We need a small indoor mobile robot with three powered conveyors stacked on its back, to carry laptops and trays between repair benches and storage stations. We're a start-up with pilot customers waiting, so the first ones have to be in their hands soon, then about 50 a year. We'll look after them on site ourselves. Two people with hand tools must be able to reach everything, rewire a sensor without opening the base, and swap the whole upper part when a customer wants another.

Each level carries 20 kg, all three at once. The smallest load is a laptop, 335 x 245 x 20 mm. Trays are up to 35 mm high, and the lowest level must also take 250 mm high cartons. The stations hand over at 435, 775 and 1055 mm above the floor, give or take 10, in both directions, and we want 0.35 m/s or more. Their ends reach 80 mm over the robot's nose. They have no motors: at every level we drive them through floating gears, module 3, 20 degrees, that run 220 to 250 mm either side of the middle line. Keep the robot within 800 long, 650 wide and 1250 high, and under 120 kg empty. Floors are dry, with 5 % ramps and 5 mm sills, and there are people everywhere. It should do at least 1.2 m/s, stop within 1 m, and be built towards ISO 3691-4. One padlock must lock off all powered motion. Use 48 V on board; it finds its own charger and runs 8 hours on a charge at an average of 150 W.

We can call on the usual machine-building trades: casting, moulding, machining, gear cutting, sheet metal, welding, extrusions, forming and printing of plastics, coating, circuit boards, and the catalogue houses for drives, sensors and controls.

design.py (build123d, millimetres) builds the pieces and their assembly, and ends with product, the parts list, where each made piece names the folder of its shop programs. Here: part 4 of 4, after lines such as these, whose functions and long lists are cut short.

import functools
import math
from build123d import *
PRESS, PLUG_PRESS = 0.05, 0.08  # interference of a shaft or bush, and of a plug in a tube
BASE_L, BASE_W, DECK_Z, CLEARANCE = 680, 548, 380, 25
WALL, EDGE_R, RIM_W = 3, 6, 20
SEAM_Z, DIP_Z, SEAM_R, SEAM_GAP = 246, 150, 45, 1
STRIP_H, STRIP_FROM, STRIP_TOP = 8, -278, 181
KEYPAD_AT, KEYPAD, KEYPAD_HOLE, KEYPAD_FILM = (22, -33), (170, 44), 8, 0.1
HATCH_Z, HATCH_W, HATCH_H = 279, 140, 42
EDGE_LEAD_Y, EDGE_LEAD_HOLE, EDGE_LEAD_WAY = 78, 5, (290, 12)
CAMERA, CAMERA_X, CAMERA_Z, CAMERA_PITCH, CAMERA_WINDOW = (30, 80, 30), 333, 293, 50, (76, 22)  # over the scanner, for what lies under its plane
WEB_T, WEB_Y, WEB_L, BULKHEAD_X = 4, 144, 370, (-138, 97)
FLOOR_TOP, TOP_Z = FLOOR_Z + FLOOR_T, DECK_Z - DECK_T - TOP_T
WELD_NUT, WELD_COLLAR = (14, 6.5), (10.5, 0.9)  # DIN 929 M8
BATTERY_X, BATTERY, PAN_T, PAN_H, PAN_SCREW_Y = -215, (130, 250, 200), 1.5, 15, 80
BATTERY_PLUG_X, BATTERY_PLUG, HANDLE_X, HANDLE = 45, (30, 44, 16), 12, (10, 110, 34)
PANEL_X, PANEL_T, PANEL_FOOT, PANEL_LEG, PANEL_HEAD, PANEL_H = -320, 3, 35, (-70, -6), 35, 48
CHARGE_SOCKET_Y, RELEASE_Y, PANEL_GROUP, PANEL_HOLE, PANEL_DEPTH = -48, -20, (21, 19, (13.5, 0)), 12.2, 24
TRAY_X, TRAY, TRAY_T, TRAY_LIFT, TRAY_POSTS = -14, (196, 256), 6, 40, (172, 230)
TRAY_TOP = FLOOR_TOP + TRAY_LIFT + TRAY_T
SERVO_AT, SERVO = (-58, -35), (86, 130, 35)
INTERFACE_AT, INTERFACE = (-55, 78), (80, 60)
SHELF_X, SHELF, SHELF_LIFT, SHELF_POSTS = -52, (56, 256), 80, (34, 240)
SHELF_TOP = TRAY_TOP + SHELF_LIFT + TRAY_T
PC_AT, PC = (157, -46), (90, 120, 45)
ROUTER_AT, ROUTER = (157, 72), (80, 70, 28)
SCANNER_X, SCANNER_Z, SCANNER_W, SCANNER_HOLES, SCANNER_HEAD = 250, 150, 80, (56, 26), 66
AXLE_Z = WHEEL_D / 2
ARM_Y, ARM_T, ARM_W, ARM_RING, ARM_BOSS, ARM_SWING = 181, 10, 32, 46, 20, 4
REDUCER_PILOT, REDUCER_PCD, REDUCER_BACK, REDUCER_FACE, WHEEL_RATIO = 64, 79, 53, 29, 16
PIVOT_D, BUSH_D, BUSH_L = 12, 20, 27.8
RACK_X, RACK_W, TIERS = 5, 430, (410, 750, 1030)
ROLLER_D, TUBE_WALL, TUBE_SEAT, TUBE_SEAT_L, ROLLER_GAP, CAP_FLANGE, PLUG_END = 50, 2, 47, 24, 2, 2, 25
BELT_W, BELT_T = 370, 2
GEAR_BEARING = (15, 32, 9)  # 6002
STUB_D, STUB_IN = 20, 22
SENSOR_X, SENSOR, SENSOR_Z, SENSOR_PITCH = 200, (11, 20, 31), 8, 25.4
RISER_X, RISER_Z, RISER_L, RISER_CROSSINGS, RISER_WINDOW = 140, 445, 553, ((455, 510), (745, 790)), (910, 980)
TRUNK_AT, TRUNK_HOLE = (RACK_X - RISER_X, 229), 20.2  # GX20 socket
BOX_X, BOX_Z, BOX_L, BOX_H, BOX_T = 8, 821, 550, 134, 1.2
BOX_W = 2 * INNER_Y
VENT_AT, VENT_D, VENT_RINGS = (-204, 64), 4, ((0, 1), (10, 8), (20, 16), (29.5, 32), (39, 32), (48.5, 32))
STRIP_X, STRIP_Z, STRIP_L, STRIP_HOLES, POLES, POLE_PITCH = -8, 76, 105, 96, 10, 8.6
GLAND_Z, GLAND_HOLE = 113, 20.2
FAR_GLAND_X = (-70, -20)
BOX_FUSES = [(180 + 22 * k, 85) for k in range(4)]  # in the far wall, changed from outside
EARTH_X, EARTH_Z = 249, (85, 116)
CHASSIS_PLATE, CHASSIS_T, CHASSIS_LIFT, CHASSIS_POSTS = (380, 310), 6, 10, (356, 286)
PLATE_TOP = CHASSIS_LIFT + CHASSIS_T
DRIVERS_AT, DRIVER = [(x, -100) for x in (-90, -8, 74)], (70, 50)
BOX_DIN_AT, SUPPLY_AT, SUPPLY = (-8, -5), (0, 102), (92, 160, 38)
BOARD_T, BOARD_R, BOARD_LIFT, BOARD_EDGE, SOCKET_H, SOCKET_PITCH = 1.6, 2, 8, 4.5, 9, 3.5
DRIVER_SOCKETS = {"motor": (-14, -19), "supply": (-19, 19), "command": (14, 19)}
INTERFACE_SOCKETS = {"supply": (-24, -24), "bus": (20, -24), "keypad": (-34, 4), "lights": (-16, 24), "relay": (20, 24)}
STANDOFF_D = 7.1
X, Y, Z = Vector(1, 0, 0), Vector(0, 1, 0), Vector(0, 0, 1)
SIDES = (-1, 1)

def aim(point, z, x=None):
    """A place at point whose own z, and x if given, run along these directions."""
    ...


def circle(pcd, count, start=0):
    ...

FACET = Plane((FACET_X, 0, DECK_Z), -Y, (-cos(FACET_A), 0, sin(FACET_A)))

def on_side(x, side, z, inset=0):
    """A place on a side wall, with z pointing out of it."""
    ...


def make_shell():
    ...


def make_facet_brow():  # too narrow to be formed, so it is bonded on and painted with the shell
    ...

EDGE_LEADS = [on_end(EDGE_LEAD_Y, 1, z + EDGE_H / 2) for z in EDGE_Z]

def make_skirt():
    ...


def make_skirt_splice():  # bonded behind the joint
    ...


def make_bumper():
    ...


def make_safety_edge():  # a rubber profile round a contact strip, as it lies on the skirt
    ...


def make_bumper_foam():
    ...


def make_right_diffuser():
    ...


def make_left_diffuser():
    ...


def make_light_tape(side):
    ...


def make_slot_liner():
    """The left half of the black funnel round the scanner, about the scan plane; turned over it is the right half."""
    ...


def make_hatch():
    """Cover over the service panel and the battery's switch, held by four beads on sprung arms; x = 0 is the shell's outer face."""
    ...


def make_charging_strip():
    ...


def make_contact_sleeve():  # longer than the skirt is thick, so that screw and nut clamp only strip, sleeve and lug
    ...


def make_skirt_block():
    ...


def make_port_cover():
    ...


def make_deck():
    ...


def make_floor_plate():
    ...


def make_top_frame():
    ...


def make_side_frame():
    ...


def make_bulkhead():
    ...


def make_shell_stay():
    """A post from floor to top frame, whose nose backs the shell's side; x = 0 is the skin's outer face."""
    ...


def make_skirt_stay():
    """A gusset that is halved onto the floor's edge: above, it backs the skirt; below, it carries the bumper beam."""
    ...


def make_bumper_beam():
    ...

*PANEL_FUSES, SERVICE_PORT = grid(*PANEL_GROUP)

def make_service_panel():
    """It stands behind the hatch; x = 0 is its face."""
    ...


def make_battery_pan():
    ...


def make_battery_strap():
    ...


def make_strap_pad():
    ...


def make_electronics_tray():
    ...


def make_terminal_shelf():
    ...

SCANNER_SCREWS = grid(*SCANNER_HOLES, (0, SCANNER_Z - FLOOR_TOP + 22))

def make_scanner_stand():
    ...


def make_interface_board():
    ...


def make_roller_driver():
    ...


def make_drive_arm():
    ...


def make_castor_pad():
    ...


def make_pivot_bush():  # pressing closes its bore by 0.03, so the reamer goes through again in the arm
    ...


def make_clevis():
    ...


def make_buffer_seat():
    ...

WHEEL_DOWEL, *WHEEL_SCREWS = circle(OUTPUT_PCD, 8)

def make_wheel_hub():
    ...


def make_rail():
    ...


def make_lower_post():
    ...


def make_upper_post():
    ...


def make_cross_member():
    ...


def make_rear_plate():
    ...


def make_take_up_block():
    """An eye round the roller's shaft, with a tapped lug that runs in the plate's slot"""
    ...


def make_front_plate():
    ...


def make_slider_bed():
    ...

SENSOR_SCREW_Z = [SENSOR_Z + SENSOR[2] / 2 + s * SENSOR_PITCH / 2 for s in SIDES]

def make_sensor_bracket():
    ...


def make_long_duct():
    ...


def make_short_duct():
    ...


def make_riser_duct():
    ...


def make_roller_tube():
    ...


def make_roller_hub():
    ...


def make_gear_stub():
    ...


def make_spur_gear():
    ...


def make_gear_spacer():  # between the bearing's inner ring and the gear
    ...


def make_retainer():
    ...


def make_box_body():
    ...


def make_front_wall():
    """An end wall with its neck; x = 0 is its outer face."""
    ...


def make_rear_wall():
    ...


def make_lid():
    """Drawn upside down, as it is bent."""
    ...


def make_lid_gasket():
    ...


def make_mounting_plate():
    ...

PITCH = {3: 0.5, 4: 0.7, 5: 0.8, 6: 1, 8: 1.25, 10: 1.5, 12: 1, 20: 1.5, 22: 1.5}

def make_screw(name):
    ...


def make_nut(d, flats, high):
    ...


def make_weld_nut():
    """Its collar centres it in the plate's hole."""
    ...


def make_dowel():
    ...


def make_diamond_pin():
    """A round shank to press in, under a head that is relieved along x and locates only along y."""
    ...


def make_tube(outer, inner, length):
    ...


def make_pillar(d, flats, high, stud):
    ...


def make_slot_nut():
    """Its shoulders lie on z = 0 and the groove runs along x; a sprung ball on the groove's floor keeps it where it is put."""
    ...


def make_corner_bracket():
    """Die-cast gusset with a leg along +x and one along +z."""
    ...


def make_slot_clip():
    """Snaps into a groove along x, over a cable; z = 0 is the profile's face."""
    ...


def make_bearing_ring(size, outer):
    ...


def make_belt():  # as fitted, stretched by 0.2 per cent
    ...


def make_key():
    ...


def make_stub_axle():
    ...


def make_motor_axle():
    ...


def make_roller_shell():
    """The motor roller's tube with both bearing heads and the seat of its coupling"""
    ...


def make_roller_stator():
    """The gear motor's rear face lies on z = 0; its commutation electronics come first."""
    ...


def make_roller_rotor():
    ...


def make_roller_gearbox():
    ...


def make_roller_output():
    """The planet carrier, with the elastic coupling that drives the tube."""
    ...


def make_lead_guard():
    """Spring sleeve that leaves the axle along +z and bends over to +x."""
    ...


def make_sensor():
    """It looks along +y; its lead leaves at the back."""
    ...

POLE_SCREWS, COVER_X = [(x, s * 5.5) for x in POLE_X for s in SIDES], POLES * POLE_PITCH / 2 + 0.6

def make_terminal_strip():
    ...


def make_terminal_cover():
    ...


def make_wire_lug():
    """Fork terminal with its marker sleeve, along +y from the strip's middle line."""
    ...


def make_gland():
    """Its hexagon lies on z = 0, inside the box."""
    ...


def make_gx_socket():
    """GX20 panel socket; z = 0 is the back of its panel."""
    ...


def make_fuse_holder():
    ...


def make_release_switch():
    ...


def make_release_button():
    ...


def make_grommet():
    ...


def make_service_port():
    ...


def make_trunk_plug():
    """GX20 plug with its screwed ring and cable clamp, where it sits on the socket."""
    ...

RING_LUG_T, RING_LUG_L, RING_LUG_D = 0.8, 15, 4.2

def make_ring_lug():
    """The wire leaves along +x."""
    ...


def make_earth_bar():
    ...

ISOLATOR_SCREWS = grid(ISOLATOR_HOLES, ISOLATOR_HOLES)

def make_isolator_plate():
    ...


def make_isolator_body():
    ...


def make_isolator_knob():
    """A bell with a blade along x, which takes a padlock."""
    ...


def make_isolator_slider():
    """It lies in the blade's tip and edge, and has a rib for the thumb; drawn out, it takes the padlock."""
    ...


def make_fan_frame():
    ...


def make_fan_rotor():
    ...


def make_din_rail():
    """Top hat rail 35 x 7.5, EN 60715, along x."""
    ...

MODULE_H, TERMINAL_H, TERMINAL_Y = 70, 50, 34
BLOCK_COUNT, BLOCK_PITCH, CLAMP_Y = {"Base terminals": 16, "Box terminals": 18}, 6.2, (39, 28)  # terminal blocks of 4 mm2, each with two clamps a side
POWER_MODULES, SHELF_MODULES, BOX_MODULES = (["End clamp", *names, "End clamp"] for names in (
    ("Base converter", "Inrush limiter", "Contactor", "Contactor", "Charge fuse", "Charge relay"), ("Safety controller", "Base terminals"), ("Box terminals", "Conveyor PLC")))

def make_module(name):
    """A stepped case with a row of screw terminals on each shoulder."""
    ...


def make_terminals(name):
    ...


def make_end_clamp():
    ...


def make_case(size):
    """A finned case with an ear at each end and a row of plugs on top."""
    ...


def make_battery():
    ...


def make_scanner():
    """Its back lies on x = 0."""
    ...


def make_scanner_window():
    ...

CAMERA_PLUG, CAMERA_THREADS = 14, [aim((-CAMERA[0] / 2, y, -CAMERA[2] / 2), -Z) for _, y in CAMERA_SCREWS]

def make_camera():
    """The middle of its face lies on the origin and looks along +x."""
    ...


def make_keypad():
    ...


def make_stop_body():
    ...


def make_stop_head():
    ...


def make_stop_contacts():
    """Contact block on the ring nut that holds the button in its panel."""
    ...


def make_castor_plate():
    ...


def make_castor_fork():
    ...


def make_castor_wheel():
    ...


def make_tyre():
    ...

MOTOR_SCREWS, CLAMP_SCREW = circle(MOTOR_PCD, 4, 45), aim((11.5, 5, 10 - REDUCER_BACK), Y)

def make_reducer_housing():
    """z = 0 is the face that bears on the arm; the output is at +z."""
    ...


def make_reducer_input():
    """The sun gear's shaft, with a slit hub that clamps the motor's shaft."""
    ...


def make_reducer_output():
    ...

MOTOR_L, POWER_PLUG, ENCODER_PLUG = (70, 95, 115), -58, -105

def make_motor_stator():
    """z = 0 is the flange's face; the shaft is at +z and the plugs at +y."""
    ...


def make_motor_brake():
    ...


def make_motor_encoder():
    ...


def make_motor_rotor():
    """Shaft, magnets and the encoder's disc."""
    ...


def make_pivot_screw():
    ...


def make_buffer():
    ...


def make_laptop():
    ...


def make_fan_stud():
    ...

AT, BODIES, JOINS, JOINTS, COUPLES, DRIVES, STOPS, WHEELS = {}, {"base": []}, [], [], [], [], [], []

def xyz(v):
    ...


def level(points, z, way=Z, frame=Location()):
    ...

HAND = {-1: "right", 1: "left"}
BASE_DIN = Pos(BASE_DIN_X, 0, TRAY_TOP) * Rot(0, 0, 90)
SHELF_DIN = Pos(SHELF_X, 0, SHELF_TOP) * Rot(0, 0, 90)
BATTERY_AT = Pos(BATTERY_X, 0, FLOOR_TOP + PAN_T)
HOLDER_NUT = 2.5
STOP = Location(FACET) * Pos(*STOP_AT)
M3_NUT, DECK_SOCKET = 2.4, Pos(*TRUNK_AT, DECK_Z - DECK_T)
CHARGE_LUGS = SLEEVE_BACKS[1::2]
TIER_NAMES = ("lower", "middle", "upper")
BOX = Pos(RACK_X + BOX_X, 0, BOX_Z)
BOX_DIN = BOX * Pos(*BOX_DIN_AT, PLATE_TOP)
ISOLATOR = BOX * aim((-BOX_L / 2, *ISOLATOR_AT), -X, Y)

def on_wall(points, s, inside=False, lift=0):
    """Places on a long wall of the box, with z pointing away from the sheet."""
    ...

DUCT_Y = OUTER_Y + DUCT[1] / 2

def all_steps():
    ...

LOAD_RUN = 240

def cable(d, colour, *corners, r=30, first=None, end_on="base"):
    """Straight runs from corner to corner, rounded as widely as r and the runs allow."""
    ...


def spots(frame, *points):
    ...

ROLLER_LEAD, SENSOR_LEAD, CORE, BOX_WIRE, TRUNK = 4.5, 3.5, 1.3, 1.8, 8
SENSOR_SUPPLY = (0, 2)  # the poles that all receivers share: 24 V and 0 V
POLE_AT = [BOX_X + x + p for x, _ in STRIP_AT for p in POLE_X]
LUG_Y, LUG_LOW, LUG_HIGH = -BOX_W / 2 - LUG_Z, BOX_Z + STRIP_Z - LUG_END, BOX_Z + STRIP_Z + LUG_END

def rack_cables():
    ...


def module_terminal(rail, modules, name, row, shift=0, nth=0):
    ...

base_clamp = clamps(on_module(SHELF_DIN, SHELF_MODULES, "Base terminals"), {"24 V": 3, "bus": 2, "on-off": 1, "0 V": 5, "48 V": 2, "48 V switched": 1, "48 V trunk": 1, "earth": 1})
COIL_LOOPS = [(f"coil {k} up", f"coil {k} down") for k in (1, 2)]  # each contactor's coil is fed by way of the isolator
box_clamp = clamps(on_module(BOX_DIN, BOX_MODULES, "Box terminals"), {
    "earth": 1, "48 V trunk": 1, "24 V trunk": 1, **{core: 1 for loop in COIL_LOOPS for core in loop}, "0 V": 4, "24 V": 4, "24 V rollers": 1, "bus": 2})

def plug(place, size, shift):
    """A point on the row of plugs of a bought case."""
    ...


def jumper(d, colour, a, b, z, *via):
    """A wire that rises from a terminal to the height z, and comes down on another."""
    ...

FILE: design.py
def box_cables():
    def module(name, row, shift=0):
        return module_terminal(BOX_DIN, BOX_MODULES, name, row, shift)

    def driver(k, socket, shift=0):
        return (BOX * Pos(*DRIVERS_AT[k], PLATE_TOP + BOARD_LIFT + BOARD_T + SOCKET_H) * Pos(DRIVER_SOCKETS[socket]) * Pos(shift, 0)).position

    def supply(shift):
        return plug(BOX * Pos(*SUPPLY_AT, PLATE_TOP) * Rot(0, 0, 90), SUPPLY, shift)

    wires, gland = [], Vector(RACK_X + BOX_X + STRIP_X, -BOX_W / 2, BOX_Z + GLAND_Z)
    seats = sorted(circle(10.8, 13, 5) + circle(5.8, 7, 10))
    for pole, (x, (u, v)) in enumerate(zip(POLE_AT, seats)):
        lug, seat, tier = Vector(RACK_X + x, LUG_Y, LUG_HIGH), gland + Vector(u, 0, v), 3 - pole // 4
        end = driver(2 - tier, "motor", SOCKET_PITCH * (pole % 4 - 1.5)) if 0 <= tier < 3 else module("Conveyor PLC", -1, 8 * (pole % 12) - 28)
        if pole in SENSOR_SUPPLY:
            end = box_clamp("0 V" if pole else "24 V", -1)
        arch, out = LUG_HIGH + 9 + 3 * (pole % 3), max(22 - abs(lug.X - gland.X) / 4, 17 + abs(lug.X - gland.X) / 12)
        wires.append(cable(BOX_WIRE, "yellow", lug, (lug.X, LUG_Y - 3, arch + 2), ((lug.X + seat.X) / 2, -BOX_W / 2 - out - 4, arch + 2), seat - Y * out, seat + Y * (32 + v), (end.X, end.Y, seat.Z), end, r=12))
    high = BOX_Z + 108
    power, logic, *coils = (spots(ISOLATOR, *[(x, s * 9, -BOX_T - 48) for s in SIDES]) for x in (19.5, 6.5, -6.5, -19.5))
    switched = [(4, "red", power[0], box_clamp("48 V trunk", -1)), (4, "red", power[1], supply(60)), (2.5, "red", logic[0], box_clamp("24 V trunk", -1))]
    switched += [(BOX_WIRE, "yellow", pole, box_clamp(core, -1)) for poles, loop in zip(coils, COIL_LOOPS) for pole, core in zip(poles, loop)]
    for d, colour, pole, end in switched:
        wires.append(cable(d, colour, pole, pole + X * 30, (end.X - 60, end.Y - 30, high), (end.X, end.Y, high), end, r=16))
    wires += [
        jumper(3, "black", box_clamp("0 V", 1), supply(68), high - 6),
        jumper(3, "red", supply(-20), box_clamp("24 V rollers", -1), high),
        jumper(3, "black", supply(-28), box_clamp("0 V", 1), high - 4),
        jumper(3, "grey", box_clamp("24 V", -1), module("Conveyor PLC", -1, -40), high - 12),
        jumper(3, "grey", box_clamp("bus", 1), module("Conveyor PLC", 1, 30), high - 10),
    ]
    fused = [(logic[1], box_clamp("24 V", 1)), *[(box_clamp("24 V rollers", row), driver(k, "supply", -SOCKET_PITCH / 2)) for k, row in enumerate((1, 1, -1))]]
    for holder, ends in zip(on_wall(BOX_FUSES, 1), fused):
        for x, end in zip((-2.5, 2.5), ends):
            tag, leave = spots(holder, (x, 0, -PANEL_DEPTH), (x, 0, -PANEL_DEPTH - 20))
            last = [(end.X + 80, end.Y, high + 8 + x), end + X * 30] if end == logic[1] else [(end.X, end.Y, high + 8 + x)]
            wires.append(cable(2.5, "red", tag, leave, (leave.X, leave.Y - 25, high + 8 + x), *last, end, r=12))
    for k in range(3):
        wires.append(jumper(3, "black", box_clamp("0 V", -1), driver(k, "supply", SOCKET_PITCH / 2), high - 4))
        wires.append(jumper(3, "grey", module("Conveyor PLC", -1, 8 * k + 24), driver(k, "command"), high - 14))
    for colour, potential, lift in (("red", "24 V", 10), ("black", "0 V", 14)):
        fan = on_wall([(VENT_AT[0] + 30, VENT_AT[1] + 46)], 1, True, lift)[0].position
        wires.append(jumper(BOX_WIRE, colour, fan, box_clamp(potential, 1), high + 6 + lift))
    earth, bond = on_wall([(EARTH_X, sum(EARTH_Z) / 2)], -1, True, 10.5)[0].position, box_clamp("earth", -1)
    wires.append(cable(3, "green", earth, earth + Y * 45, (bond.X, earth.Y + 45, high + 18), (bond.X, bond.Y, high + 18), bond))
    seat, end = Vector(RACK_X + BOX_X + FAR_GLAND_X[0], BOX_W / 2, BOX_Z + GLAND_Z), box_clamp("48 V trunk", 1)
    x, y = TRUNK_AT[0], DUCT_Y + 2
    climb = [(*TRUNK_AT, DECK_Z + 17), (*TRUNK_AT, RISER_Z - 16), (x, y, RISER_Z - 3), (x, y, seat.Z), (seat.X, y, seat.Z)]
    return [*wires, cable(TRUNK, "black", *climb, seat - Y * 60, (end.X, end.Y, seat.Z), end, r=24)]


FRONT, REAR = SIDES  # the two rows of terminals on the base's rails
OVER_SHELF, UNDER_SHELF = SHELF_TOP + MODULE_H + 8, SHELF_TOP - TRAY_T - 14


def round_the_shelf(d, colour, low, high, lane):
    """A wire from under the terminal shelf round its rear edge to a terminal on it."""
    x, under, over = SHELF_X - 70 - 3 * (lane % 3), UNDER_SHELF - 4 * (lane % 2), OVER_SHELF - 4 * (lane % 3)
    return cable(d, colour, low, (low.X, low.Y, under), (x, low.Y, under), (x, high.Y, over), (high.X, high.Y, over), high, r=3 * d)


def round_the_battery(d, colour, way, s, lane, end):
    """A lead from the rear that runs outside a side frame and in at its window, so that the battery lifts out freely."""
    leave, y = Vector(way[-1]), s * (WEB_Y + 10 + 5 * (lane % 4))
    z = UNDER_SHELF if end.Z < TRAY_TOP + TERMINAL_H else OVER_SHELF + 4 * (lane % 3)
    return cable(d, colour, *way, (leave.X, y, leave.Z), (end.X, y, z), (end.X, end.Y, z), end, r=4 * d)


def base_cables():
    def power(name, row, shift=0, nth=0):
        return module_terminal(BASE_DIN, POWER_MODULES, name, row, shift, nth)

    def safety(row, k):
        return module_terminal(SHELF_DIN, SHELF_MODULES, "Safety controller", row, 8 * k - 36)

    def interface(socket, shift=0):
        return Vector(*INTERFACE_AT, TRAY_TOP + BOARD_LIFT + BOARD_T + SOCKET_H) + Vector(INTERFACE_SOCKETS[socket]) + X * shift

    def servo(shift):
        return plug(Pos(*SERVO_AT, TRAY_TOP), SERVO, shift)

    def computer(shift):
        return plug(Pos(*PC_AT, FLOOR_TOP), PC, shift)

    def router(shift):
        return plug(Pos(*ROUTER_AT, FLOOR_TOP), ROUTER, shift)

    def tag(at, z=0, depth=PANEL_DEPTH):
        """The first two corners of a lead from a part in the service panel."""
        return [(PANEL_X + x, at[0], HATCH_Z + at[1] + z) for x in (depth, PANEL_DEPTH + 10)]

    over, low = OVER_SHELF, TRAY_TOP + MODULE_H + 10
    wires = []
    for d, colour, y, potential in ((5, "red", 14, "48 V"), (5, "black", 0, "0 V"), (4, "grey", -14, "bus")):
        pole, end = (BATTERY_AT * Pos(BATTERY_PLUG_X + BATTERY_PLUG[0] / 2, y, BATTERY[2] + 8)).position, base_clamp(potential, REAR)
        wires.append(cable(d, colour, pole, pole + X * 20, (end.X - 25, end.Y, pole.Z), (end.X, end.Y, pole.Z), end, r=16))
    wires += [
        jumper(5, "red", base_clamp("48 V", FRONT), power("Contactor", FRONT, 10, 1), over),
        jumper(5, "red", power("Contactor", REAR, 10, 1), power("Contactor", REAR, -10), low),
        jumper(5, "red", power("Contactor", FRONT, 10), power("Inrush limiter", FRONT), low),
        jumper(5, "red", power("Inrush limiter", REAR), base_clamp("48 V switched", FRONT), over + 6),
        jumper(4, "red", power("Charge relay", FRONT, -4), power("Charge fuse", REAR), low),
        jumper(4, "red", power("Charge fuse", FRONT), base_clamp("48 V", FRONT), over - 6),
        jumper(2, "black", power("Charge relay", FRONT, 4), base_clamp("0 V", FRONT), over + 10),
        jumper(3, "black", power("Base converter", REAR, 10), base_clamp("0 V", FRONT), over - 4),
        jumper(3, "red", power("Base converter", REAR, 20), base_clamp("24 V", FRONT), over - 8),
        jumper(3, "grey", base_clamp("24 V", FRONT), safety(FRONT, 0), over - 10),
        *[jumper(2.5, "yellow", safety(FRONT, 8 + k), power("Contactor", FRONT, -10, k), over + 2 + 4 * k) for k in range(2)],
        jumper(2.5, "brown", base_clamp("24 V", FRONT), power("Contactor", FRONT, 0, 1), over - 12),
        jumper(2.5, "brown", power("Contactor", REAR, 0, 1), power("Contactor", FRONT), low + 6),
        jumper(2.5, "brown", power("Contactor", REAR), servo(36), UNDER_SHELF),
        jumper(4, "grey", base_clamp("24 V", FRONT), computer(45), over + 14),
        jumper(4, "grey", base_clamp("24 V", FRONT), router(20), over + 10),
        jumper(4, "grey", base_clamp("bus", FRONT), computer(5), over + 18),
        jumper(5, "blue", computer(30), router(-15), 184),
        cable(4, "grey", computer(-10), (computer(-10).X, -65, low + 10), (10, -108, low + 10), (-8, -108, UNDER_SHELF), (servo(0).X, servo(-36).Y, UNDER_SHELF), servo(-36), r=14),
        cable(2, "grey", interface("relay"), (interface("relay").X, interface("relay").Y, UNDER_SHELF), (power("Charge relay", REAR, 4).X, power("Charge relay", REAR, 4).Y, UNDER_SHELF), power("Charge relay", REAR, 4), r=10),
    ]
    from_below = [
        (5, "red", servo(8), base_clamp("48 V switched", REAR)), (5, "black", servo(0), base_clamp("0 V", REAR)), (3, "grey", servo(17), base_clamp("24 V", REAR)),
        (3, "yellow", servo(-8), safety(REAR, 6)), (4, "green", servo(-14), safety(REAR, 5)), (3, "grey", interface("supply"), base_clamp("24 V", REAR)),
        (3, "grey", interface("bus"), base_clamp("bus", REAR)), (3, "grey", interface("keypad") + Y * 1.5 * SOCKET_PITCH, safety(REAR, 7))]
    wires += [round_the_shelf(*lead, lane) for lane, lead in enumerate(from_below)]

    for s, end in zip(SIDES, (computer(-45), safety(FRONT, 5))):
        socket = Vector(SCANNER_X + 25, s * 52, SCANNER_Z + 22)
        way = [socket, socket + s * Y * 36, (170, s * 88, 182)]
        wires.append(cable(5, "black", *way, *([(end.X, end.Y, 186)] if s < 0 else [(112, 88, 182), (112, 60, over + 22), (end.X, end.Y, over + 22)]), end, r=18))
        tape = on_side(-50, s, DIP_Z + STRIP_H / 2, WALL + 2).position
        start = interface("lights", 4 * s)
        wires.append(cable(3, "white", start, (start.X, start.Y, UNDER_SHELF + 6), (-50, s * 108, UNDER_SHELF + 6), (-50, s * 225, UNDER_SHELF + 6), (tape.X, s * 240, tape.Z), tape))
        for d, shift, z in ((6, 45, POWER_PLUG), (5, 28, ENCODER_PLUG)):
            start, socket = servo(s * shift), Vector(-36, s * (ARM_Y - REDUCER_BACK + z), AXLE_Z + 12)
            way = [start, start + Z * 22, (-124, start.Y, start.Z + 22), (-124, socket.Y + s * 22, 116), (socket.X, socket.Y, 134), socket]  # a free bow takes up the arm's swing
            wires.append(cable(d, "orange" if d > 5 else "green", *way, r=20, end_on=f"{HAND[s]} arm"))
    camera, end = Vector(CAMERA_X - CAMERA[0] - CAMERA_PLUG, 0, CAMERA_Z), safety(FRONT, 2)
    wires.append(cable(5, "black", camera, camera - X * 50, (116, end.Y, over + 22), (end.X, end.Y, over + 22), end, r=18))
    for k, hole in enumerate(EDGE_LEADS):
        start, inside = spots(hole, (0, 0, 0), (0, 0, -25))
        end, y = safety(FRONT, 3 + k), EDGE_LEAD_Y + 5 * k
        way = [] if k else [(EDGE_LEAD_WAY[0], EDGE_LEAD_Y, inside.Z), (EDGE_LEAD_WAY[0], EDGE_LEAD_Y, 189)]
        wires.append(cable(3, "yellow", start, inside, *way, (260, y, 189), (116, y, 189), (116, y, over + 26), (end.X, end.Y, over + 26), end, r=12))

    for k, (lug, colour) in enumerate(zip(CHARGE_LUGS, ("red", "grey", "black"))):
        end = (power("Charge relay", REAR, -4), power("Charge relay", REAR, 4), base_clamp("0 V", REAR))[k]
        start, turn = spots(lug, *[(RING_LUG_L + more, 0, RING_LUG_D / 2 + more / 5) for more in (0, 30 - 8 * k)])
        wires.append(round_the_battery(4, colour, [start, turn, (turn.X, turn.Y, 200 - 8 * k), (-295, turn.Y, 200 - 8 * k)], 1, k, end))
    logic, charger, rollers = PANEL_FUSES
    socket, switch = (CHARGE_SOCKET_Y, 0), (RELEASE_Y, 0)
    behind_the_hatch = [
        (2.5, "red", tag(logic, -2.5), 1, base_clamp("48 V", REAR)), (2.5, "red", tag(logic, 2.5), -1, power("Base converter", REAR, -10)),
        (2.5, "red", tag(charger, 2.5), 1, base_clamp("48 V", REAR)), (2.5, "black", tag(socket, -3, PANEL_T + 8.5), -1, base_clamp("0 V", REAR)),
        (2.5, "red", tag(rollers, -2.5), 1, base_clamp("48 V switched", REAR)), (2.5, "red", tag(rollers, 2.5), 1, base_clamp("48 V trunk", REAR)),
        (2.5, "brown", tag(switch, -3), -1, servo(-20)), (2.5, "yellow", tag(switch, 3), -1, safety(REAR, 0)), (2.5, "brown", tag(switch), -1, base_clamp("24 V", REAR))]
    wires += [round_the_battery(d, colour, way, s, lane, end) for lane, (d, colour, way, s, end) in enumerate(behind_the_hatch)]
    wires.append(cable(2.5, "red", *tag(charger, -2.5), *tag(socket, 3, PANEL_T + 8.5)[::-1], r=10))
    port, lan = tag(SERVICE_PORT), computer(-28)
    wires.append(cable(3, "blue", *port, (port[1][0], -WEB_Y - 30, port[1][2]), (40, -WEB_Y - 30, 270), (40, lan.Y, 270), (lan.X, lan.Y, 270), lan, r=12))
    contacts = spots(STOP, *[(-14 - more, 0, -WALL - 22) for more in (0, 16)])
    wires.append(round_the_battery(5, "yellow", contacts, 1, 3, safety(REAR, 4)))
    tail = [*spots(Location(FACET) * Pos(*KEYPAD_AT), (0, 0, 0), (0, 0, -28))]
    for lane, (s, end) in enumerate(((1, interface("keypad") - Y * 1.5 * SOCKET_PITCH), (-1, safety(REAR, 1)), (-1, base_clamp("on-off", REAR)))):
        wires.append(round_the_battery(3, "grey", [*tail, (tail[1].X, s * 60, HATCH_Z + 36)], s, lane, end))
    coil_ends = [end for k in range(2) for end in (safety(FRONT, 6 + k), power("Contactor", REAR, 10 - 20 * k, k))]
    for k, (end, pin) in enumerate(zip(coil_ends, spots(DECK_SOCKET, *[(x, y, -8.5) for x, y in circle(13, 4, 45)]))):
        wires.append(cable(2, "yellow", end, (end.X, end.Y, over + 14 + 2 * k), (end.X, WEB_Y + 30, over + 8 + 2 * k), (pin.X, pin.Y, over + 8 + 2 * k), pin, r=14))
    source = base_clamp("48 V trunk", FRONT)
    return [*wires, cable(TRUNK, "black", source, (source.X, source.Y, over + 6), (source.X, TRUNK_AT[1] - 30, over + 6), (*TRUNK_AT, over - 6), (DECK_SOCKET * Pos(0, 0, -8.5)).position, r=24)]


# ---------------------------------------------------------------- pieces
WHITE, GREY, DECK_GREY, FRAME, PALE = "#eceef0 paint", "#5c5f63 paint", "#7d8186 paint", "dark grey paint", "#b9bcc0 plastic"
STEEL, STAINLESS, ALUMINIUM, SHEET_ALUMINIUM, PROFILE = "mild steel S235", "stainless steel 304", "aluminium 6061-T6", "aluminium 5052-H32", "aluminium 6063-T6"
MADE = {  # material, finish
    "Shell": ("ABS", WHITE), "Skirt": ("ABS", GREY), "Bumper": ("ABS", "#4c4f53 paint"), "Skirt block": ("ABS", "grey plastic"),
    "Skirt splice": ("ABS", "grey plastic"), "Bumper foam": ("foam", "black rubber"), "Contact sleeve": ("brass C360", "brass"),
    "Right diffuser": ("acrylic", "#22c4e8 plastic"), "Left diffuser": ("acrylic", "#22c4e8 plastic"),
    "Slot liner": ("PA12", "black paint"), "Hatch": ("PA12", WHITE), "Charging strip": ("brass C260", "brass"), "Deck": (SHEET_ALUMINIUM, DECK_GREY),
    "Floor plate": (STEEL, FRAME), "Top frame": (STEEL, FRAME), "Side frame": (STEEL, FRAME), "Bulkhead": (STEEL, FRAME), "Shell stay": (STEEL, FRAME), "Skirt stay": (STEEL, FRAME),
    "Service panel": (STEEL, "zinc steel"), "Terminal shelf": (ALUMINIUM, "aluminium"),
    "Battery pan": ("galvanised steel DX51D", "zinc steel"), "Battery strap": (SHEET_ALUMINIUM, "aluminium"), "Electronics tray": (ALUMINIUM, "aluminium"),
    "Scanner stand": (STAINLESS, "stainless steel"), "Interface board": ("FR4", "green plastic"), "Roller driver": ("FR4", "green plastic"),
    "Drive arm": (STEEL, "blackened steel"), "Pivot bush": ("phosphor bronze", "bronze"), "Clevis": (ALUMINIUM, "aluminium"),
    "Castor pad": (STEEL, "blackened steel"), "Buffer seat": (ALUMINIUM, "aluminium"), "Wheel hub": (ALUMINIUM, "aluminium"),
    "Rail": (PROFILE, "aluminium"), "Lower post": (PROFILE, "aluminium"), "Upper post": (PROFILE, "aluminium"), "Cross member": (PROFILE, "aluminium"),
    "Rear plate": (ALUMINIUM, "aluminium"), "Front plate": (ALUMINIUM, "aluminium"), "Slider bed": (STAINLESS, "stainless steel"), "Sensor bracket": (STAINLESS, "stainless steel"),
    "Long duct": ("PVC", PALE), "Short duct": ("PVC", PALE), "Riser duct": ("PVC", PALE),
    "Roller tube": (STAINLESS, "stainless steel"), "Roller hub": (ALUMINIUM, "aluminium"), "Take-up block": ("steel C45", "blackened steel"),
    "Gear stub": ("stainless steel 303", "stainless steel"), "Gear spacer": ("stainless steel 303", "stainless steel"),
    "Spur gear": ("steel C45", "blackened steel"), "Retainer": ("stainless steel 303", "stainless steel"),
    "Box body": (STAINLESS, "stainless steel"), "Rear wall": (STAINLESS, "stainless steel"), "Front wall": (STAINLESS, "stainless steel"), "Lid": (STAINLESS, "stainless steel"),
    "Lid gasket": ("foam", "black rubber"), "Strap pad": ("foam", "black rubber"), "Mounting plate": (ALUMINIUM, "aluminium"),
    "Bumper beam": (STEEL, FRAME), "Facet brow": ("PA12", WHITE), "Port cover": (SHEET_ALUMINIUM, DECK_GREY),
}
NORMS = {"Cap screw": "ISO4762", "Pan screw": "ISO7045", "Button screw": "ISO7380", "Sunk screw": "ISO10642", "Set screw": "ISO4026", "Nut": "ISO4032"}


def thread(d, place, length, male=False, pitch=None):
    """A thread that starts at a place and runs against its z."""
    return {"male": male, "d": d, "pitch": pitch or PITCH[d], "from": xyz(place.position), "to": xyz((place * Pos(0, 0, -length)).position)}


def bought(name, finish, grams, *threads, material="steel", **more):
    return {"bought": name, "finish": finish, "material": material, "grams": grams, **({"threads": list(threads)} if threads else {}), **more}


def electric(name, grams, *threads, finish="#c8c9c4 plastic"):
    return bought(name, finish, grams, *threads, material="PC")


def bought_pieces():
    castor = "swivel castor 75 mm with a polyurethane tread, 75 kg, holes 61.5 x 51.5"
    reducer, motor = "planetary reducer 16:1, size 64, flange output", "servo motor 48 V 200 W 3000 rpm with 24 V spring brake of 0.64 N m and 2500-line encoder"
    roller = "motor roller 50 x 390, 24 V 50 W 160 rpm, with speed controller, planetary gearbox 25:1, elastic coupling, crowned tube and 12 mm shafts with flats"
    scanner, stop = "safety laser scanner 270 degrees, 24 V 4 W, with 16 switched fields", "low emergency stop button 22 mm with a 40 mm head and two NC contacts, turned to release"
    handle, fan = "red and yellow padlock handle for a rotary load switch, with detent", "fan 92 x 25, 24 V 2 W"
    release, neck = "momentary push button 12 mm, 24 V 2 A, with return spring and two NO contacts", thread(12, Pos(), 10, True)
    sensor_threads = [thread(3, aim((SENSOR[0] / 2, 0, z - SENSOR_Z), X), SENSOR[0]) for z in SENSOR_SCREW_Z]
    return {
        "Castor plate": bought(castor, "zinc steel", 150), "Castor fork": bought(castor, "zinc steel", 200), "Castor wheel": bought(castor, "dark grey rubber", 130, material="PA6"),
        "Weld nut": bought("hexagon weld nut DIN 929 M8", "dark grey paint", 6, thread(8, Pos(0, 0, WELD_NUT[1]), WELD_NUT[1])),
        "Dowel": {"bought": "ISO2338 5x10"}, "Diamond pin": bought("diamond locating pin 5 x 10, hardened and ground, shank m6, head 4.96", "steel", 1.2),
        "Tyre": bought("polyurethane tyre 150 x 38, 126 bore", "#8a2a1c rubber", 240, material="TPU"),
        "Reducer housing": bought(reducer, "aluminium", 650, *[thread(4, p, 10) for p in level(MOTOR_SCREWS, -REDUCER_BACK, -Z)]),
        "Reducer input": bought(reducer, "steel", 130, thread(4, CLAMP_SCREW * Pos(0, 0, -5.5), 11)),
        "Reducer output": bought(reducer, "steel", 670, *[thread(5, p, 9) for p in level(WHEEL_SCREWS, REDUCER_FACE)]),
        "Motor stator": bought(motor, "black paint", 750), "Motor rotor": bought(motor, "steel", 330), "Motor brake": bought(motor, "black paint", 350), "Motor encoder": bought(motor, "black plastic", 70),
        "Pivot screw": bought("shoulder screw ISO 7379 12 x 40, M10", "blackened steel", 62, thread(10, Pos(0, 0, -40), 16, True)),
        "Buffer": bought("rubber buffer 20 x 10 with an M6 stud", "black rubber", 9, thread(6, Pos(), 6, True), material="rubber"),
        "Scanner": bought(scanner, "yellow plastic", 350, *[thread(4, aim((0, y, z + FLOOR_TOP - SCANNER_Z), -X), 8) for y, z in SCANNER_SCREWS], material="aluminium"),
        "Scanner window": bought(scanner, "black plastic", 100, material="PC"),
        "Obstacle camera": bought(
            "3D time-of-flight safety camera 120 x 80 degrees, 3 m, 24 V 5 W, with 16 switched fields and two safety outputs", "black paint", 170,
            *[thread(4, p, 8) for p in CAMERA_THREADS], material="aluminium"),
        "Computer": bought("fanless computer 24 V 25 W with CAN, RS-485 and three LAN ports", "black paint", 700, material="aluminium"),
        "Radio router": bought("Wi-Fi client 24 V 4 W", "black paint", 220, material="aluminium"),
        "Servo driver": bought("two-channel servo driver 48 V, 2 x 8 A, 20 A peak, with brake outputs on a supply input of their own, hand release terminal, braking current limit, encoder outputs and safe torque off", "black paint", 600, material="aluminium"),
        "Roller supply": bought("converter 48 V to 24 V, 240 W, 360 W peak", "aluminium", 600, material="aluminium"),
        "Battery": bought("lithium iron phosphate battery 48 V 25 Ah with protection circuit, thermistor, RS-485, on-off input, plug and a 32 A breaker switch", "#24303c plastic", 11000, material="ABS"),
        "DIN rail": bought("DIN rail EN 60715 35 x 7.5, 220 long", "zinc steel", 80),
        "Charge relay": electric("clip-on relay 60 V 20 A, coil 24 V with its diode", 90), "Charge fuse": electric("clip-on fuse holder 60 V with a 20 A fuse", 55),
        "Contactor": electric("clip-on contactor 60 V DC 32 A with two NO poles and a mirror contact, coil 24 V", 300), "Inrush limiter": electric("clip-on inrush limiter 48 V 32 A", 120),
        "Safety controller": electric("clip-on safety controller with one expansion module, 24 V 7 W, 24 inputs, 12 outputs, 4 test outputs, with a speed monitor for two encoders", 560, finish="yellow plastic"),
        "Base converter": electric("clip-on converter 48 V to 24 V, 100 W", 330), "End clamp": electric("clip-on end clamp for DIN rail", 7),
        **{name: electric(f"{count} clip-on four-wire terminal blocks 60 V 32 A with bridges, one of them for earth", 14.5 * count) for name, count in BLOCK_COUNT.items()},
        "Fuse holder": electric("panel fuse holder 125 V DC 10 A with a 5 x 20 fuse", 9, neck, finish="black plastic"),
        "Release switch": bought(release, "stainless steel", 10, neck), "Release button": bought(release, "stainless steel", 2),
        "Grommet": bought("rubber grommet, bore 6, for a 12 mm hole in 6 mm plate", "black rubber", 1, material="rubber"),
        "Service port": bought("M12 panel socket for Ethernet, 4 contacts", "nickel", 14, neck, material="brass"),
        "Holder nut": bought("panel nut M12 x 1", "nickel", 1.2, thread(12, Pos(0, 0, HOLDER_NUT), HOLDER_NUT), material="brass"),
        "Charge socket": bought("GX20 panel socket, 2 female contacts, 10 A", "nickel", 19, thread(20, Pos(0, 0, 13), 13, True, 1), material="zinc"),
        "Safety edge": bought("self-adhesive rubber safety edge 8 x 15, 24 V, with end resistor and lead, cut to length", "black rubber", 70, material="rubber"),
        "Shelf pillar": bought("male-female hexagon standoff M4 x 80 + 8", "brass", 28, thread(4, Pos(), 8, True), thread(4, Pos(0, 0, SHELF_LIFT), 10), material="brass"),
        "Conveyor PLC": electric("clip-on PLC 24 V 4 W, 12 inputs, 8 transistor outputs with PWM, RS-485", 280, finish="dark grey plastic"),
        "Board pillar": bought("male-female hexagon standoff M3 x 8 + 6", "brass", 2, thread(3, Pos(), 6, True), thread(3, Pos(0, 0, BOARD_LIFT), 6), material="brass"),
        "Tray pillar": bought("male-female hexagon standoff M4 x 40 + 8", "brass", 14, thread(4, Pos(), 8, True), thread(4, Pos(0, 0, TRAY_LIFT), 10), material="brass"),
        "Right light tape": bought("flexible LED tape 24 V 4 W, right", "white plastic", 15, material="PET"),
        "Left light tape": bought("flexible LED tape 24 V 4 W, left", "white plastic", 15, material="PET"),
        "Keypad": electric("self-adhesive membrane keypad, 3 keys on separate pairs, 24 V", 12, finish="#d4d7da plastic"),
        "Stop body": electric(stop, 18, thread(22, Pos(), 13, True), finish="yellow plastic"), "Stop head": electric(stop, 14, finish="red plastic"),
        "Stop contacts": electric(stop, 30, thread(22, Pos(0, 0, -WALL), 11), finish="black plastic"),
        "Deck socket": bought("GX20 panel socket, 12 female contacts, 5 A", "nickel", 19, thread(20, Pos(0, 0, 13), 13, True, 1), material="zinc"),
        "Socket nut": bought("panel nut M20 x 1", "nickel", 2.4, thread(20, Pos(0, 0, 2), 2, pitch=1), material="brass"),
        "Trunk plug": bought("GX20 cable plug, 12 pins, 5 A, with cable clamp", "nickel", 41, thread(20, Pos(0, 0, 13), 7.5, pitch=1), material="zinc"),
        "Ring lug": bought("bare ring terminal 2.5 mm2, M3", "tin", 1, material="copper"),
        "Slot nut": bought("slot nut with a sprung ball for profile 20, slot 6, M5", "zinc steel", 2.5, thread(5, Pos(0, 0, 1.3), 4.4)),
        "Corner bracket": bought("die-cast corner bracket 20 x 28 for profile 20", "#8f9296 paint", 12, material="aluminium"),
        "Slot clip": bought("cable clip for slot 6", PALE, 0.3, material="PA6"),
        "Belt": bought("endless conveyor belt, green PVC on polyester, 370 x 2 x 1119", "#153f26 rubber", 950, material="rubber"),
        "Roller shell": bought(roller, "stainless steel", 1200), "Motor axle": bought(roller, "stainless steel", 125), "Stub axle": bought(roller, "stainless steel", 50),
        "Roller stator": bought(roller, "black paint", 360), "Roller rotor": bought(roller, "steel", 110), "Roller gearbox": bought(roller, "steel", 230), "Roller output": bought(roller, "steel", 200),
        "Key": bought("parallel key DIN 6885 A 5 x 5 x 25", "steel", 5), "Lead guard": bought("spring sleeve 6.3 x 5.1, stainless", "stainless steel", 5),
        "Receiver": electric("through-beam photoelectric receiver 24 V 0.4 W, with lead", 20, *sensor_threads, finish="black plastic"),
        "Emitter": electric("through-beam photoelectric emitter 24 V 0.4 W, with lead", 20, *sensor_threads, finish="black plastic"),
        "Isolator plate": electric(handle, 30, *[thread(4, p, 6.5) for p in level(ISOLATOR_SCREWS, 0, -Z)], finish="#e0b410 plastic"), "Isolator knob": electric(handle, 25, finish="#d23a2a plastic"),
        "Isolator slider": electric(handle, 2, finish="#c9c8c2 plastic"),
        "Isolator body": electric("rotary load switch 60 V 25 A, 4 poles", 170, finish="dark grey plastic"),
        "Fan frame": electric(fan, 60, finish="black plastic"), "Fan rotor": electric(fan, 35, finish="black plastic"),
        "Gland": bought("cable gland M20 x 1.5 with a multiple seal", "#8d949b plastic", 9, thread(20, Pos(), 8, True), material="PA6"),
        "Gland nut": bought("gland lock nut M20 x 1.5", "#8d949b plastic", 2, thread(20, Pos(0, 0, 4.5), 4.5), material="PA6"),
        "Earth bar": bought("earth bar, 3 ways", "brass", 28, *[thread(4, Pos(0, s * (EARTH_Z[1] - EARTH_Z[0]) / 2, 8), 8) for s in SIDES], material="brass"),
        "Terminal strip": electric("barrier terminal strip, 10 poles, 15 A", 35, *[thread(3, p, 6) for p in level(POLE_SCREWS, 7)], finish="#22262a plastic"),
        "Terminal cover": electric("clip-on cover for 10 poles", 2, finish="clear"),
        "Wire lug": bought("fork terminal 1.5 mm2 with a marker sleeve", "#e6e3dc plastic", 0.7, material="copper"),
        "Laptop": bought("laptop, 14 inch", "#1d1e22 plastic", 1700, material="ABS", prop=True),
        "Standoff": {"bought": "STANDOFF M4x10"}, "Fan stud": {"bought": "STUD M4x30"},  # both in the hardened grade for stainless sheet
        **{f"Gear bearing {ring} ring": {"bought": "BEARING 6002"} for ring in ("inner", "outer")},
        # Screws in the chassis, drives and rack have a locking patch on their thread
        **{name: {"bought": name.replace(kind, norm), "finish": "zinc steel"} for name in AT for kind, norm in NORMS.items() if name.startswith(f"{kind} M")},
    }


def made_pieces():
    return {name: {"folder": name.lower().replace(" ", "_").replace("-", "_"), "material": material, "finish": finish} for name, (material, finish) in MADE.items()}


def copies(name, piece):
    return [place * piece for place in AT[name]]


if __name__ == "__main__":
    order = all_steps()
    assembly = Compound(children=[
        *copies("Floor plate", make_floor_plate()),  # Floor plate
        *copies("Top frame", make_top_frame()),  # Top frame
        *copies("Side frame", make_side_frame()),  # Side frame
        *copies("Bulkhead", make_bulkhead()),  # Bulkhead

        *copies("Shell stay", make_shell_stay()),  # Shell stay
        *copies("Skirt stay", make_skirt_stay()),  # Skirt stay
        *copies("Bumper beam", make_bumper_beam()),  # Bumper beam
        *copies("Weld nut", make_weld_nut()),  # Weld nut
        *copies("Castor wheel", make_castor_wheel()),  # Castor wheel
        *copies("Castor plate", make_castor_plate()),  # Castor plate
        *copies("Castor fork", make_castor_fork()),  # Castor fork
        *copies("Drive arm", make_drive_arm()),  # Drive arm
        *copies("Castor pad", make_castor_pad()),  # Castor pad
        *copies("Pivot bush", make_pivot_bush()),  # Pivot bush
        *copies("Reducer input", make_reducer_input()),  # Reducer input
        *copies("Reducer output", make_reducer_output()),  # Reducer output
        *copies("Motor stator", make_motor_stator()),  # Motor stator
        *copies("Motor rotor", make_motor_rotor()),  # Motor rotor
        *copies("Dowel", make_dowel()),  # Dowel
        *copies("Diamond pin", make_diamond_pin()),  # Diamond pin
        *copies("Wheel hub", make_wheel_hub()),  # Wheel hub
        *copies("Tyre", make_tyre()),  # Tyre
        *copies("Reducer housing", make_reducer_housing()),  # Reducer housing
        *copies("Motor brake", make_motor_brake()),  # Motor brake
        *copies("Motor encoder", make_motor_encoder()),  # Motor encoder
        *copies("Buffer", make_buffer()),  # Buffer
        *copies("Buffer seat", make_buffer_seat()),  # Buffer seat
        *copies("Clevis", make_clevis()),  # Clevis
        *copies("Pivot screw", make_pivot_screw()),  # Pivot screw
        *copies("Scanner stand", make_scanner_stand()),  # Scanner stand
        *copies("Scanner", make_scanner()),  # Scanner
        *copies("Scanner window", make_scanner_window()),  # Scanner window
        *copies("Obstacle camera", make_camera()),  # Obstacle camera
        *copies("Computer", make_case(PC)),  # Computer
        *copies("Radio router", make_case(ROUTER)),  # Radio router
        *copies("Electronics tray", make_electronics_tray()),  # Electronics tray
        *copies("Servo driver", make_case(SERVO)),  # Servo driver
        *copies("Board pillar", make_pillar(3, 5.5, BOARD_LIFT, 6)),  # Board pillar
        *copies("Interface board", make_interface_board()),  # Interface board
        *copies("DIN rail", make_din_rail()),  # DIN rail
        *copies("End clamp", make_end_clamp()),  # End clamp
        *copies("Charge relay", make_module("Charge relay")),  # Charge relay
        *copies("Charge fuse", make_module("Charge fuse")),  # Charge fuse
        *copies("Contactor", make_module("Contactor")),  # Contactor
        *copies("Inrush limiter", make_module("Inrush limiter")),  # Inrush limiter
        *copies("Safety controller", make_module("Safety controller")),  # Safety controller
        *copies("Base converter", make_module("Base converter")),  # Base converter
        *copies("Base terminals", make_terminals("Base terminals")),  # Base terminals
        *copies("Tray pillar", make_pillar(4, 7, TRAY_LIFT, 8)),  # Tray pillar
        *copies("Shelf pillar", make_pillar(4, 7, SHELF_LIFT, 8)),  # Shelf pillar
        *copies("Terminal shelf", make_terminal_shelf()),  # Terminal shelf
        *copies("Service panel", make_service_panel()),  # Service panel
        *copies("Charge socket", make_gx_socket()),  # Charge socket
        *copies("Fuse holder", make_fuse_holder()),  # Fuse holder
        *copies("Service port", make_service_port()),  # Service port
        *copies("Release switch", make_release_switch()),  # Release switch
        *copies("Release button", make_release_button()),  # Release button
        *copies("Grommet", make_grommet()),  # Grommet
        *copies("Holder nut", make_nut(12, 14, HOLDER_NUT)),  # Holder nut
        *copies("Battery pan", make_battery_pan()),  # Battery pan
        *copies("Battery", make_battery()),  # Battery
        *copies("Strap pad", make_strap_pad()),  # Strap pad
        *copies("Battery strap", make_battery_strap()),  # Battery strap
        *copies("Skirt", make_skirt()),  # Skirt
        *copies("Shell", make_shell()),  # Shell
        *copies("Facet brow", make_facet_brow()),  # Facet brow
        *copies("Bumper", make_bumper()),  # Bumper
        *copies("Safety edge", make_safety_edge()),  # Safety edge
        *copies("Bumper foam", make_bumper_foam()),  # Bumper foam
        *copies("Skirt splice", make_skirt_splice()),  # Skirt splice
        *copies("Skirt block", make_skirt_block()),  # Skirt block
        *copies("Right diffuser", make_right_diffuser()),  # Right diffuser
        *copies("Right light tape", make_light_tape(-1)),  # Right light tape
        *copies("Left diffuser", make_left_diffuser()),  # Left diffuser
        *copies("Left light tape", make_light_tape(1)),  # Left light tape
        *copies("Charging strip", make_charging_strip()),  # Charging strip
        *copies("Contact sleeve", make_contact_sleeve()),  # Contact sleeve
        *copies("Nut M3", make_nut(3, 5.5, M3_NUT)),  # Nut M3
        *copies("Ring lug", make_ring_lug()),  # Ring lug
        *copies("Slot liner", make_slot_liner()),  # Slot liner
        *copies("Hatch", make_hatch()),  # Hatch
        *copies("Keypad", make_keypad()),  # Keypad
        *copies("Stop body", make_stop_body()),  # Stop body
        *copies("Stop head", make_stop_head()),  # Stop head
        *copies("Stop contacts", make_stop_contacts()),  # Stop contacts
        *copies("Deck", make_deck()),  # Deck
        *copies("Port cover", make_port_cover()),  # Port cover
        *copies("Deck socket", make_gx_socket()),  # Deck socket
        *copies("Socket nut", make_nut(20, 23, 2)),  # Socket nut
        *copies("Rail", make_rail()),  # Rail
        *copies("Slot nut", make_slot_nut()),  # Slot nut
        *copies("Cross member", make_cross_member()),  # Cross member
        *copies("Slider bed", make_slider_bed()),  # Slider bed
        *copies("Roller stator", make_roller_stator()),  # Roller stator
        *copies("Roller rotor", make_roller_rotor()),  # Roller rotor
        *copies("Roller output", make_roller_output()),  # Roller output
        *copies("Roller tube", make_roller_tube()),  # Roller tube
        *copies("Roller shell", make_roller_shell()),  # Roller shell
        *copies("Motor axle", make_motor_axle()),  # Motor axle
        *copies("Stub axle", make_stub_axle()),  # Stub axle
        *copies("Roller gearbox", make_roller_gearbox()),  # Roller gearbox
        *copies("Roller hub", make_roller_hub()),  # Roller hub
        *copies("Gear stub", make_gear_stub()),  # Gear stub
        *copies("Gear spacer", make_gear_spacer()),  # Gear spacer
        *copies("Key", make_key()),  # Key
        *copies("Spur gear", make_spur_gear()),  # Spur gear
        *copies("Retainer", make_retainer()),  # Retainer
        *copies("Rear plate", make_rear_plate()),  # Rear plate
        *copies("Take-up block", make_take_up_block()),  # Take-up block
        *copies("Front plate", make_front_plate()),  # Front plate
        *copies("Gear bearing inner ring", make_bearing_ring(GEAR_BEARING, False)),  # Gear bearing inner ring
        *copies("Gear bearing outer ring", make_bearing_ring(GEAR_BEARING, True)),  # Gear bearing outer ring
        *copies("Belt", make_belt()),  # Belt
        *copies("Lead guard", make_lead_guard()),  # Lead guard
        *copies("Sensor bracket", make_sensor_bracket()),  # Sensor bracket
        *copies("Receiver", make_sensor()),  # Receiver
        *copies("Emitter", make_sensor()),  # Emitter
        *copies("Lower post", make_lower_post()),  # Lower post
        *copies("Corner bracket", make_corner_bracket()),  # Corner bracket
        *copies("Upper post", make_upper_post()),  # Upper post
        *copies("Box body", make_box_body()),  # Box body
        *copies("Rear wall", make_rear_wall()),  # Rear wall
        *copies("Front wall", make_front_wall()),  # Front wall
        *copies("Standoff", make_tube(STANDOFF_D, 4, CHASSIS_LIFT)),  # Standoff
        *copies("Fan stud", make_fan_stud()),  # Fan stud
        *copies("Isolator plate", make_isolator_plate()),  # Isolator plate
        *copies("Isolator knob", make_isolator_knob()),  # Isolator knob
        *copies("Isolator slider", make_isolator_slider()),  # Isolator slider
        *copies("Isolator body", make_isolator_body()),  # Isolator body
        *copies("Fan frame", make_fan_frame()),  # Fan frame
        *copies("Fan rotor", make_fan_rotor()),  # Fan rotor
        *copies("Nut M4", make_nut(4, 7, 3.2)),  # Nut M4
        *copies("Gland", make_gland()),  # Gland
        *copies("Gland nut", make_nut(20, 26, 4.5)),  # Gland nut
        *copies("Earth bar", make_earth_bar()),  # Earth bar
        *copies("Terminal strip", make_terminal_strip()),  # Terminal strip
        *copies("Wire lug", make_wire_lug()),  # Wire lug
        *copies("Mounting plate", make_mounting_plate()),  # Mounting plate
        *copies("Box terminals", make_terminals("Box terminals")),  # Box terminals
        *copies("Conveyor PLC", make_module("Conveyor PLC")),  # Conveyor PLC
        *copies("Roller supply", make_case(SUPPLY)),  # Roller supply
        *copies("Roller driver", make_roller_driver()),  # Roller driver
        *copies("Lid", make_lid()),  # Lid
        *copies("Lid gasket", make_lid_gasket()),  # Lid gasket
        *copies("Long duct", make_long_duct()),  # Long duct
        *copies("Short duct", make_short_duct()),  # Short duct
        *copies("Riser duct", make_riser_duct()),  # Riser duct
        *copies("Trunk plug", make_trunk_plug()),  # Trunk plug
        *copies("Terminal cover", make_terminal_cover()),  # Terminal cover
        *copies("Slot clip", make_slot_clip()),  # Slot clip
        *copies("Laptop", make_laptop()),  # Laptop
        *copies("Button screw M3x12", make_screw("ISO7380 M3x12")),  # Button screw M3x12
        *copies("Button screw M4x6", make_screw("ISO7380 M4x6")),  # Button screw M4x6
        *copies("Button screw M4x8", make_screw("ISO7380 M4x8")),  # Button screw M4x8
        *copies("Button screw M5x6", make_screw("ISO7380 M5x6")),  # Button screw M5x6
        *copies("Button screw M5x8", make_screw("ISO7380 M5x8")),  # Button screw M5x8
        *copies("Button screw M5x12", make_screw("ISO7380 M5x12")),  # Button screw M5x12
        *copies("Cap screw M3x6", make_screw("ISO4762 M3x6")),  # Cap screw M3x6
        *copies("Cap screw M4x8", make_screw("ISO4762 M4x8")),  # Cap screw M4x8
        *copies("Cap screw M4x10", make_screw("ISO4762 M4x10")),  # Cap screw M4x10
        *copies("Cap screw M4x12", make_screw("ISO4762 M4x12")),  # Cap screw M4x12
        *copies("Cap screw M4x14", make_screw("ISO4762 M4x14")),  # Cap screw M4x14
        *copies("Cap screw M4x25", make_screw("ISO4762 M4x25")),  # Cap screw M4x25
        *copies("Cap screw M5x8", make_screw("ISO4762 M5x8")),  # Cap screw M5x8
        *copies("Cap screw M5x10", make_screw("ISO4762 M5x10")),  # Cap screw M5x10
        *copies("Cap screw M5x12", make_screw("ISO4762 M5x12")),  # Cap screw M5x12
        *copies("Cap screw M5x14", make_screw("ISO4762 M5x14")),  # Cap screw M5x14
        *copies("Cap screw M5x16", make_screw("ISO4762 M5x16")),  # Cap screw M5x16
        *copies("Cap screw M5x70", make_screw("ISO4762 M5x70")),  # Cap screw M5x70
        *copies("Cap screw M6x16", make_screw("ISO4762 M6x16")),  # Cap screw M6x16
        *copies("Cap screw M8x16", make_screw("ISO4762 M8x16")),  # Cap screw M8x16
        *copies("Pan screw M3x6", make_screw("ISO7045 M3x6")),  # Pan screw M3x6
        *copies("Set screw M5x5", make_screw("ISO4026 M5x5")),  # Set screw M5x5
        *copies("Sunk screw M3x8", make_screw("ISO10642 M3x8")),  # Sunk screw M3x8
        *copies("Sunk screw M3x14", make_screw("ISO10642 M3x14")),  # Sunk screw M3x14
    ])

    belt_turn = round(math.degrees(LOAD_RUN / (ROLLER_D / 2 + BELT_T / 2)))
    product = {
        "name": "Autonomous mobile robot with three stacked belt conveyors",
        "yearly": 50,
        "pieces": {**made_pieces(), **bought_pieces()},
        "bodies": BODIES,
        "joins": JOINS,
        "joints": JOINTS,
        "stops": STOPS,
        "couples": COUPLES,
        # Press fits to ISO 286: stubs and bushes 20 H7/u7, plugs 47 H8/u7; each shaft is drawn at the middle of its band
        "tolerances": {
            "Gear stub": {"features": [{"at": [(STUB_D + PRESS) / 2, 0, STUB_IN / 2], "size": "js7"}]},
            "Roller hub": {"features": [{"at": [STUB_D / 2, 0, STUB_IN / 2], "size": "H7"}, {"at": [(TUBE_SEAT + PLUG_PRESS) / 2, 0, PLUG_END / 2], "size": "js7"}]},
            "Pivot bush": {"features": [{"at": [(BUSH_D + PRESS) / 2, 0, 0], "size": "js7"}]},
        },
        # Pitch: the body tips about the arms' pivots; its rear castors lift at 3.7 m/s2 empty, 2.6 with 3 x 20 kg centred, 1.9 with the loads
        #   95 forward and 1.55 with them at the belts' ends; a stop asks 1.4, or 1.9 down the slope; the PLC centres each load between its
        #   light barriers before travel; braking current is limited to 11 N m, and the spring brakes give 3.1 m/s2 empty and 2.0 laden
        # Grip: the tyres carry 310 N empty and 460 N laden; a stop asks a friction of 0.48, or 0.65 down the slope, and the climb 0.46;
        #   a 5 mm sill asks 0.63 from rest, and is taken at 0.3 m/s; polyurethane on a dry floor gives 0.7 or more
        # Speed: 1.4 m/s forward, 0.3 backward; a stop at 1.4 m/s2 after 0.1 s takes 0.84 m, and the longest field is 1.1 m; for the last
        #   0.1 m to a station it creeps at 0.05 m/s, and stops 3.4 mm after the bumper trips, within the edges' 4 mm of give
        # Rollers: 0.12 N m x 25 x 0.81 = 2.4 N m at 0.44 m/s; 20 kg on the slider bed, speeding up at 0.5 m/s2, asks 2.1 N m
        "drives": DRIVES,
        "rolls": {"along": [1, 0, 0], "wheels": WHEELS},
        "tools": [{"on": f"Slider bed-{k + 1}", "at": [RACK_X, 0, z + ROLLER_D / 2 + BELT_T], "payload_kg": 20} for k, z in enumerate(TIERS)],
        "carries": [{"on": [f"Slider bed-{k + 1}"], "newtons": 200} for k in range(len(TIERS))],
        # Rails
        #   48 V, 32 A: battery and its breaker switch behind the hatch, to the base terminals; both earth blocks bond their DIN rails
        #   48 V charging, 15 A: outer strips, charge relay, 20 A fuse; the charger feeds the relay's coil through the pilot strip, so the
        #     strips are dead in the open and a flat battery still charges; 5 A by hand: charge socket and its 6.3 A fuse, behind the hatch
        #   48 V switched, 25 A: two contactors in series and the inrush limiter, to the servo driver and, by a 6.3 A fuse behind the hatch,
        #     the deck socket and the trunk, to the isolator's first pole and the roller supply
        #   24 V logic, 4 A: 4 A fuse behind the hatch and base converter, to computer, router, safety controller, scanner, camera, servo driver's
        #     logic and interface board; by the trunk, the isolator's second pole and a 2 A fuse in the box's far wall to PLC, sensors and fan
        #   24 V brakes, brown wires: through the second poles of both contactors to the servo driver's brake supply, so that either
        #     contactor closes both brakes, whatever the driver does
        #   contactor coils: each runs from the safety controller up the trunk, through the isolator's third or fourth pole and back; turned off
        #     and padlocked, the isolator leaves wheel motors, belts and all that the box feeds dead, and the brakes closed
        #   trunk, 12 cores: two each for 48 V and 0 V, 24 V, earth, the bus pair and the two coil loops
        #   24 V rollers, 10 A, 15 A peak: roller supply, and a 5 A fuse in the box's far wall for each roller driver
        # Loads and inputs
        #   wheel motors, 6 A, 15 A peak, and their 24 V brakes: servo driver, orange cables; encoders: servo driver, green cables, and on to
        #     the safety controller, which picks the fields by speed and direction, down to the outline of a station
        #   roller motors, 3 A, 4.5 A peak: one roller driver each gives 24 V, 0 V, speed and direction, by yellow wires, four poles and a black lead
        #   receivers: black leads, terminal strips, yellow wires, PLC inputs; emitters and fan: box terminals
        #   scanner, by its black lead with supply, two safety outputs and four field inputs: the safety controller has the wheels ramped down,
        #     then takes their torque off and lets the brakes close; the belts stay live, and the robot goes on 2 s after the field is clear
        #   camera, with two safety outputs of its own and the same four field lines: the same stop for feet, forks, pallets and a lying person;
        #     it sees the floor from 0.35 m ahead
        #   speed monitor: if the wheels miss the ramp or turn at standstill, both contactors drop at once
        #   safety controller's outputs: four field lines, two coils, two for torque off, ramp and state, 10 of its 12
        #   stop button, two channels, and both safety edges, yellow cables: the same ramp, and then both contactors drop, which stops wheels
        #     and belts until the reset key is pressed; their mirror contacts are read back before every start
        #   release button behind the hatch: only while it is held, it feeds both brakes from the 24 V rail, and the safety controller keeps
        #     the torque off
        #   keypad: on-off key to the battery, which gives the computer time to shut down; reset key to the safety controller; start key to the
        #     interface board
        #   scanner data, router and service port: computer's LAN ports; servo driver: its CAN port; battery's charge and temperature, interface
        #     board and PLC: its RS-485 port; the robot goes to its charger at 25 % charge
        #   light tapes, the pilot strip's voltage and, by an optocoupler, the safety controller's state: interface board
        "cables": rack_cables() + box_cables() + base_cables(),
        # Service: castors and drive units come off from below, where the motors' plugs lie; with the skirt lowered, a wheel is unscrewed,
        # drawn 15 outward and let down; fuses, charge socket and service port lie behind the hatch; the rack lifts off after four screws and
        # one plug, which opens both coil loops; the deck then opens on the electronics, and the battery is unplugged and lifts out by its handle;
        # the top conveyor lifts off the control box; belts are tensioned from the rear, and a new one is spliced in place
        "order": order,
        "show": [
            {"move": {"roll": 500}, "seconds": 1.6},
            {"move": {"load": -LOAD_RUN, **{f"{name} motor roller": -belt_turn for name in TIER_NAMES}}, "seconds": 1.5},
            {"move": {"load": 0, **{f"{name} motor roller": 0 for name in TIER_NAMES}}, "seconds": 1.5},
            {"move": {"roll": 0}, "seconds": 1.6},
        ],
        "spec": {"size": [None, BASE_W, None], "grams": 105000, "volts": 48, "watts": 150, "run_hours": 8},
    }
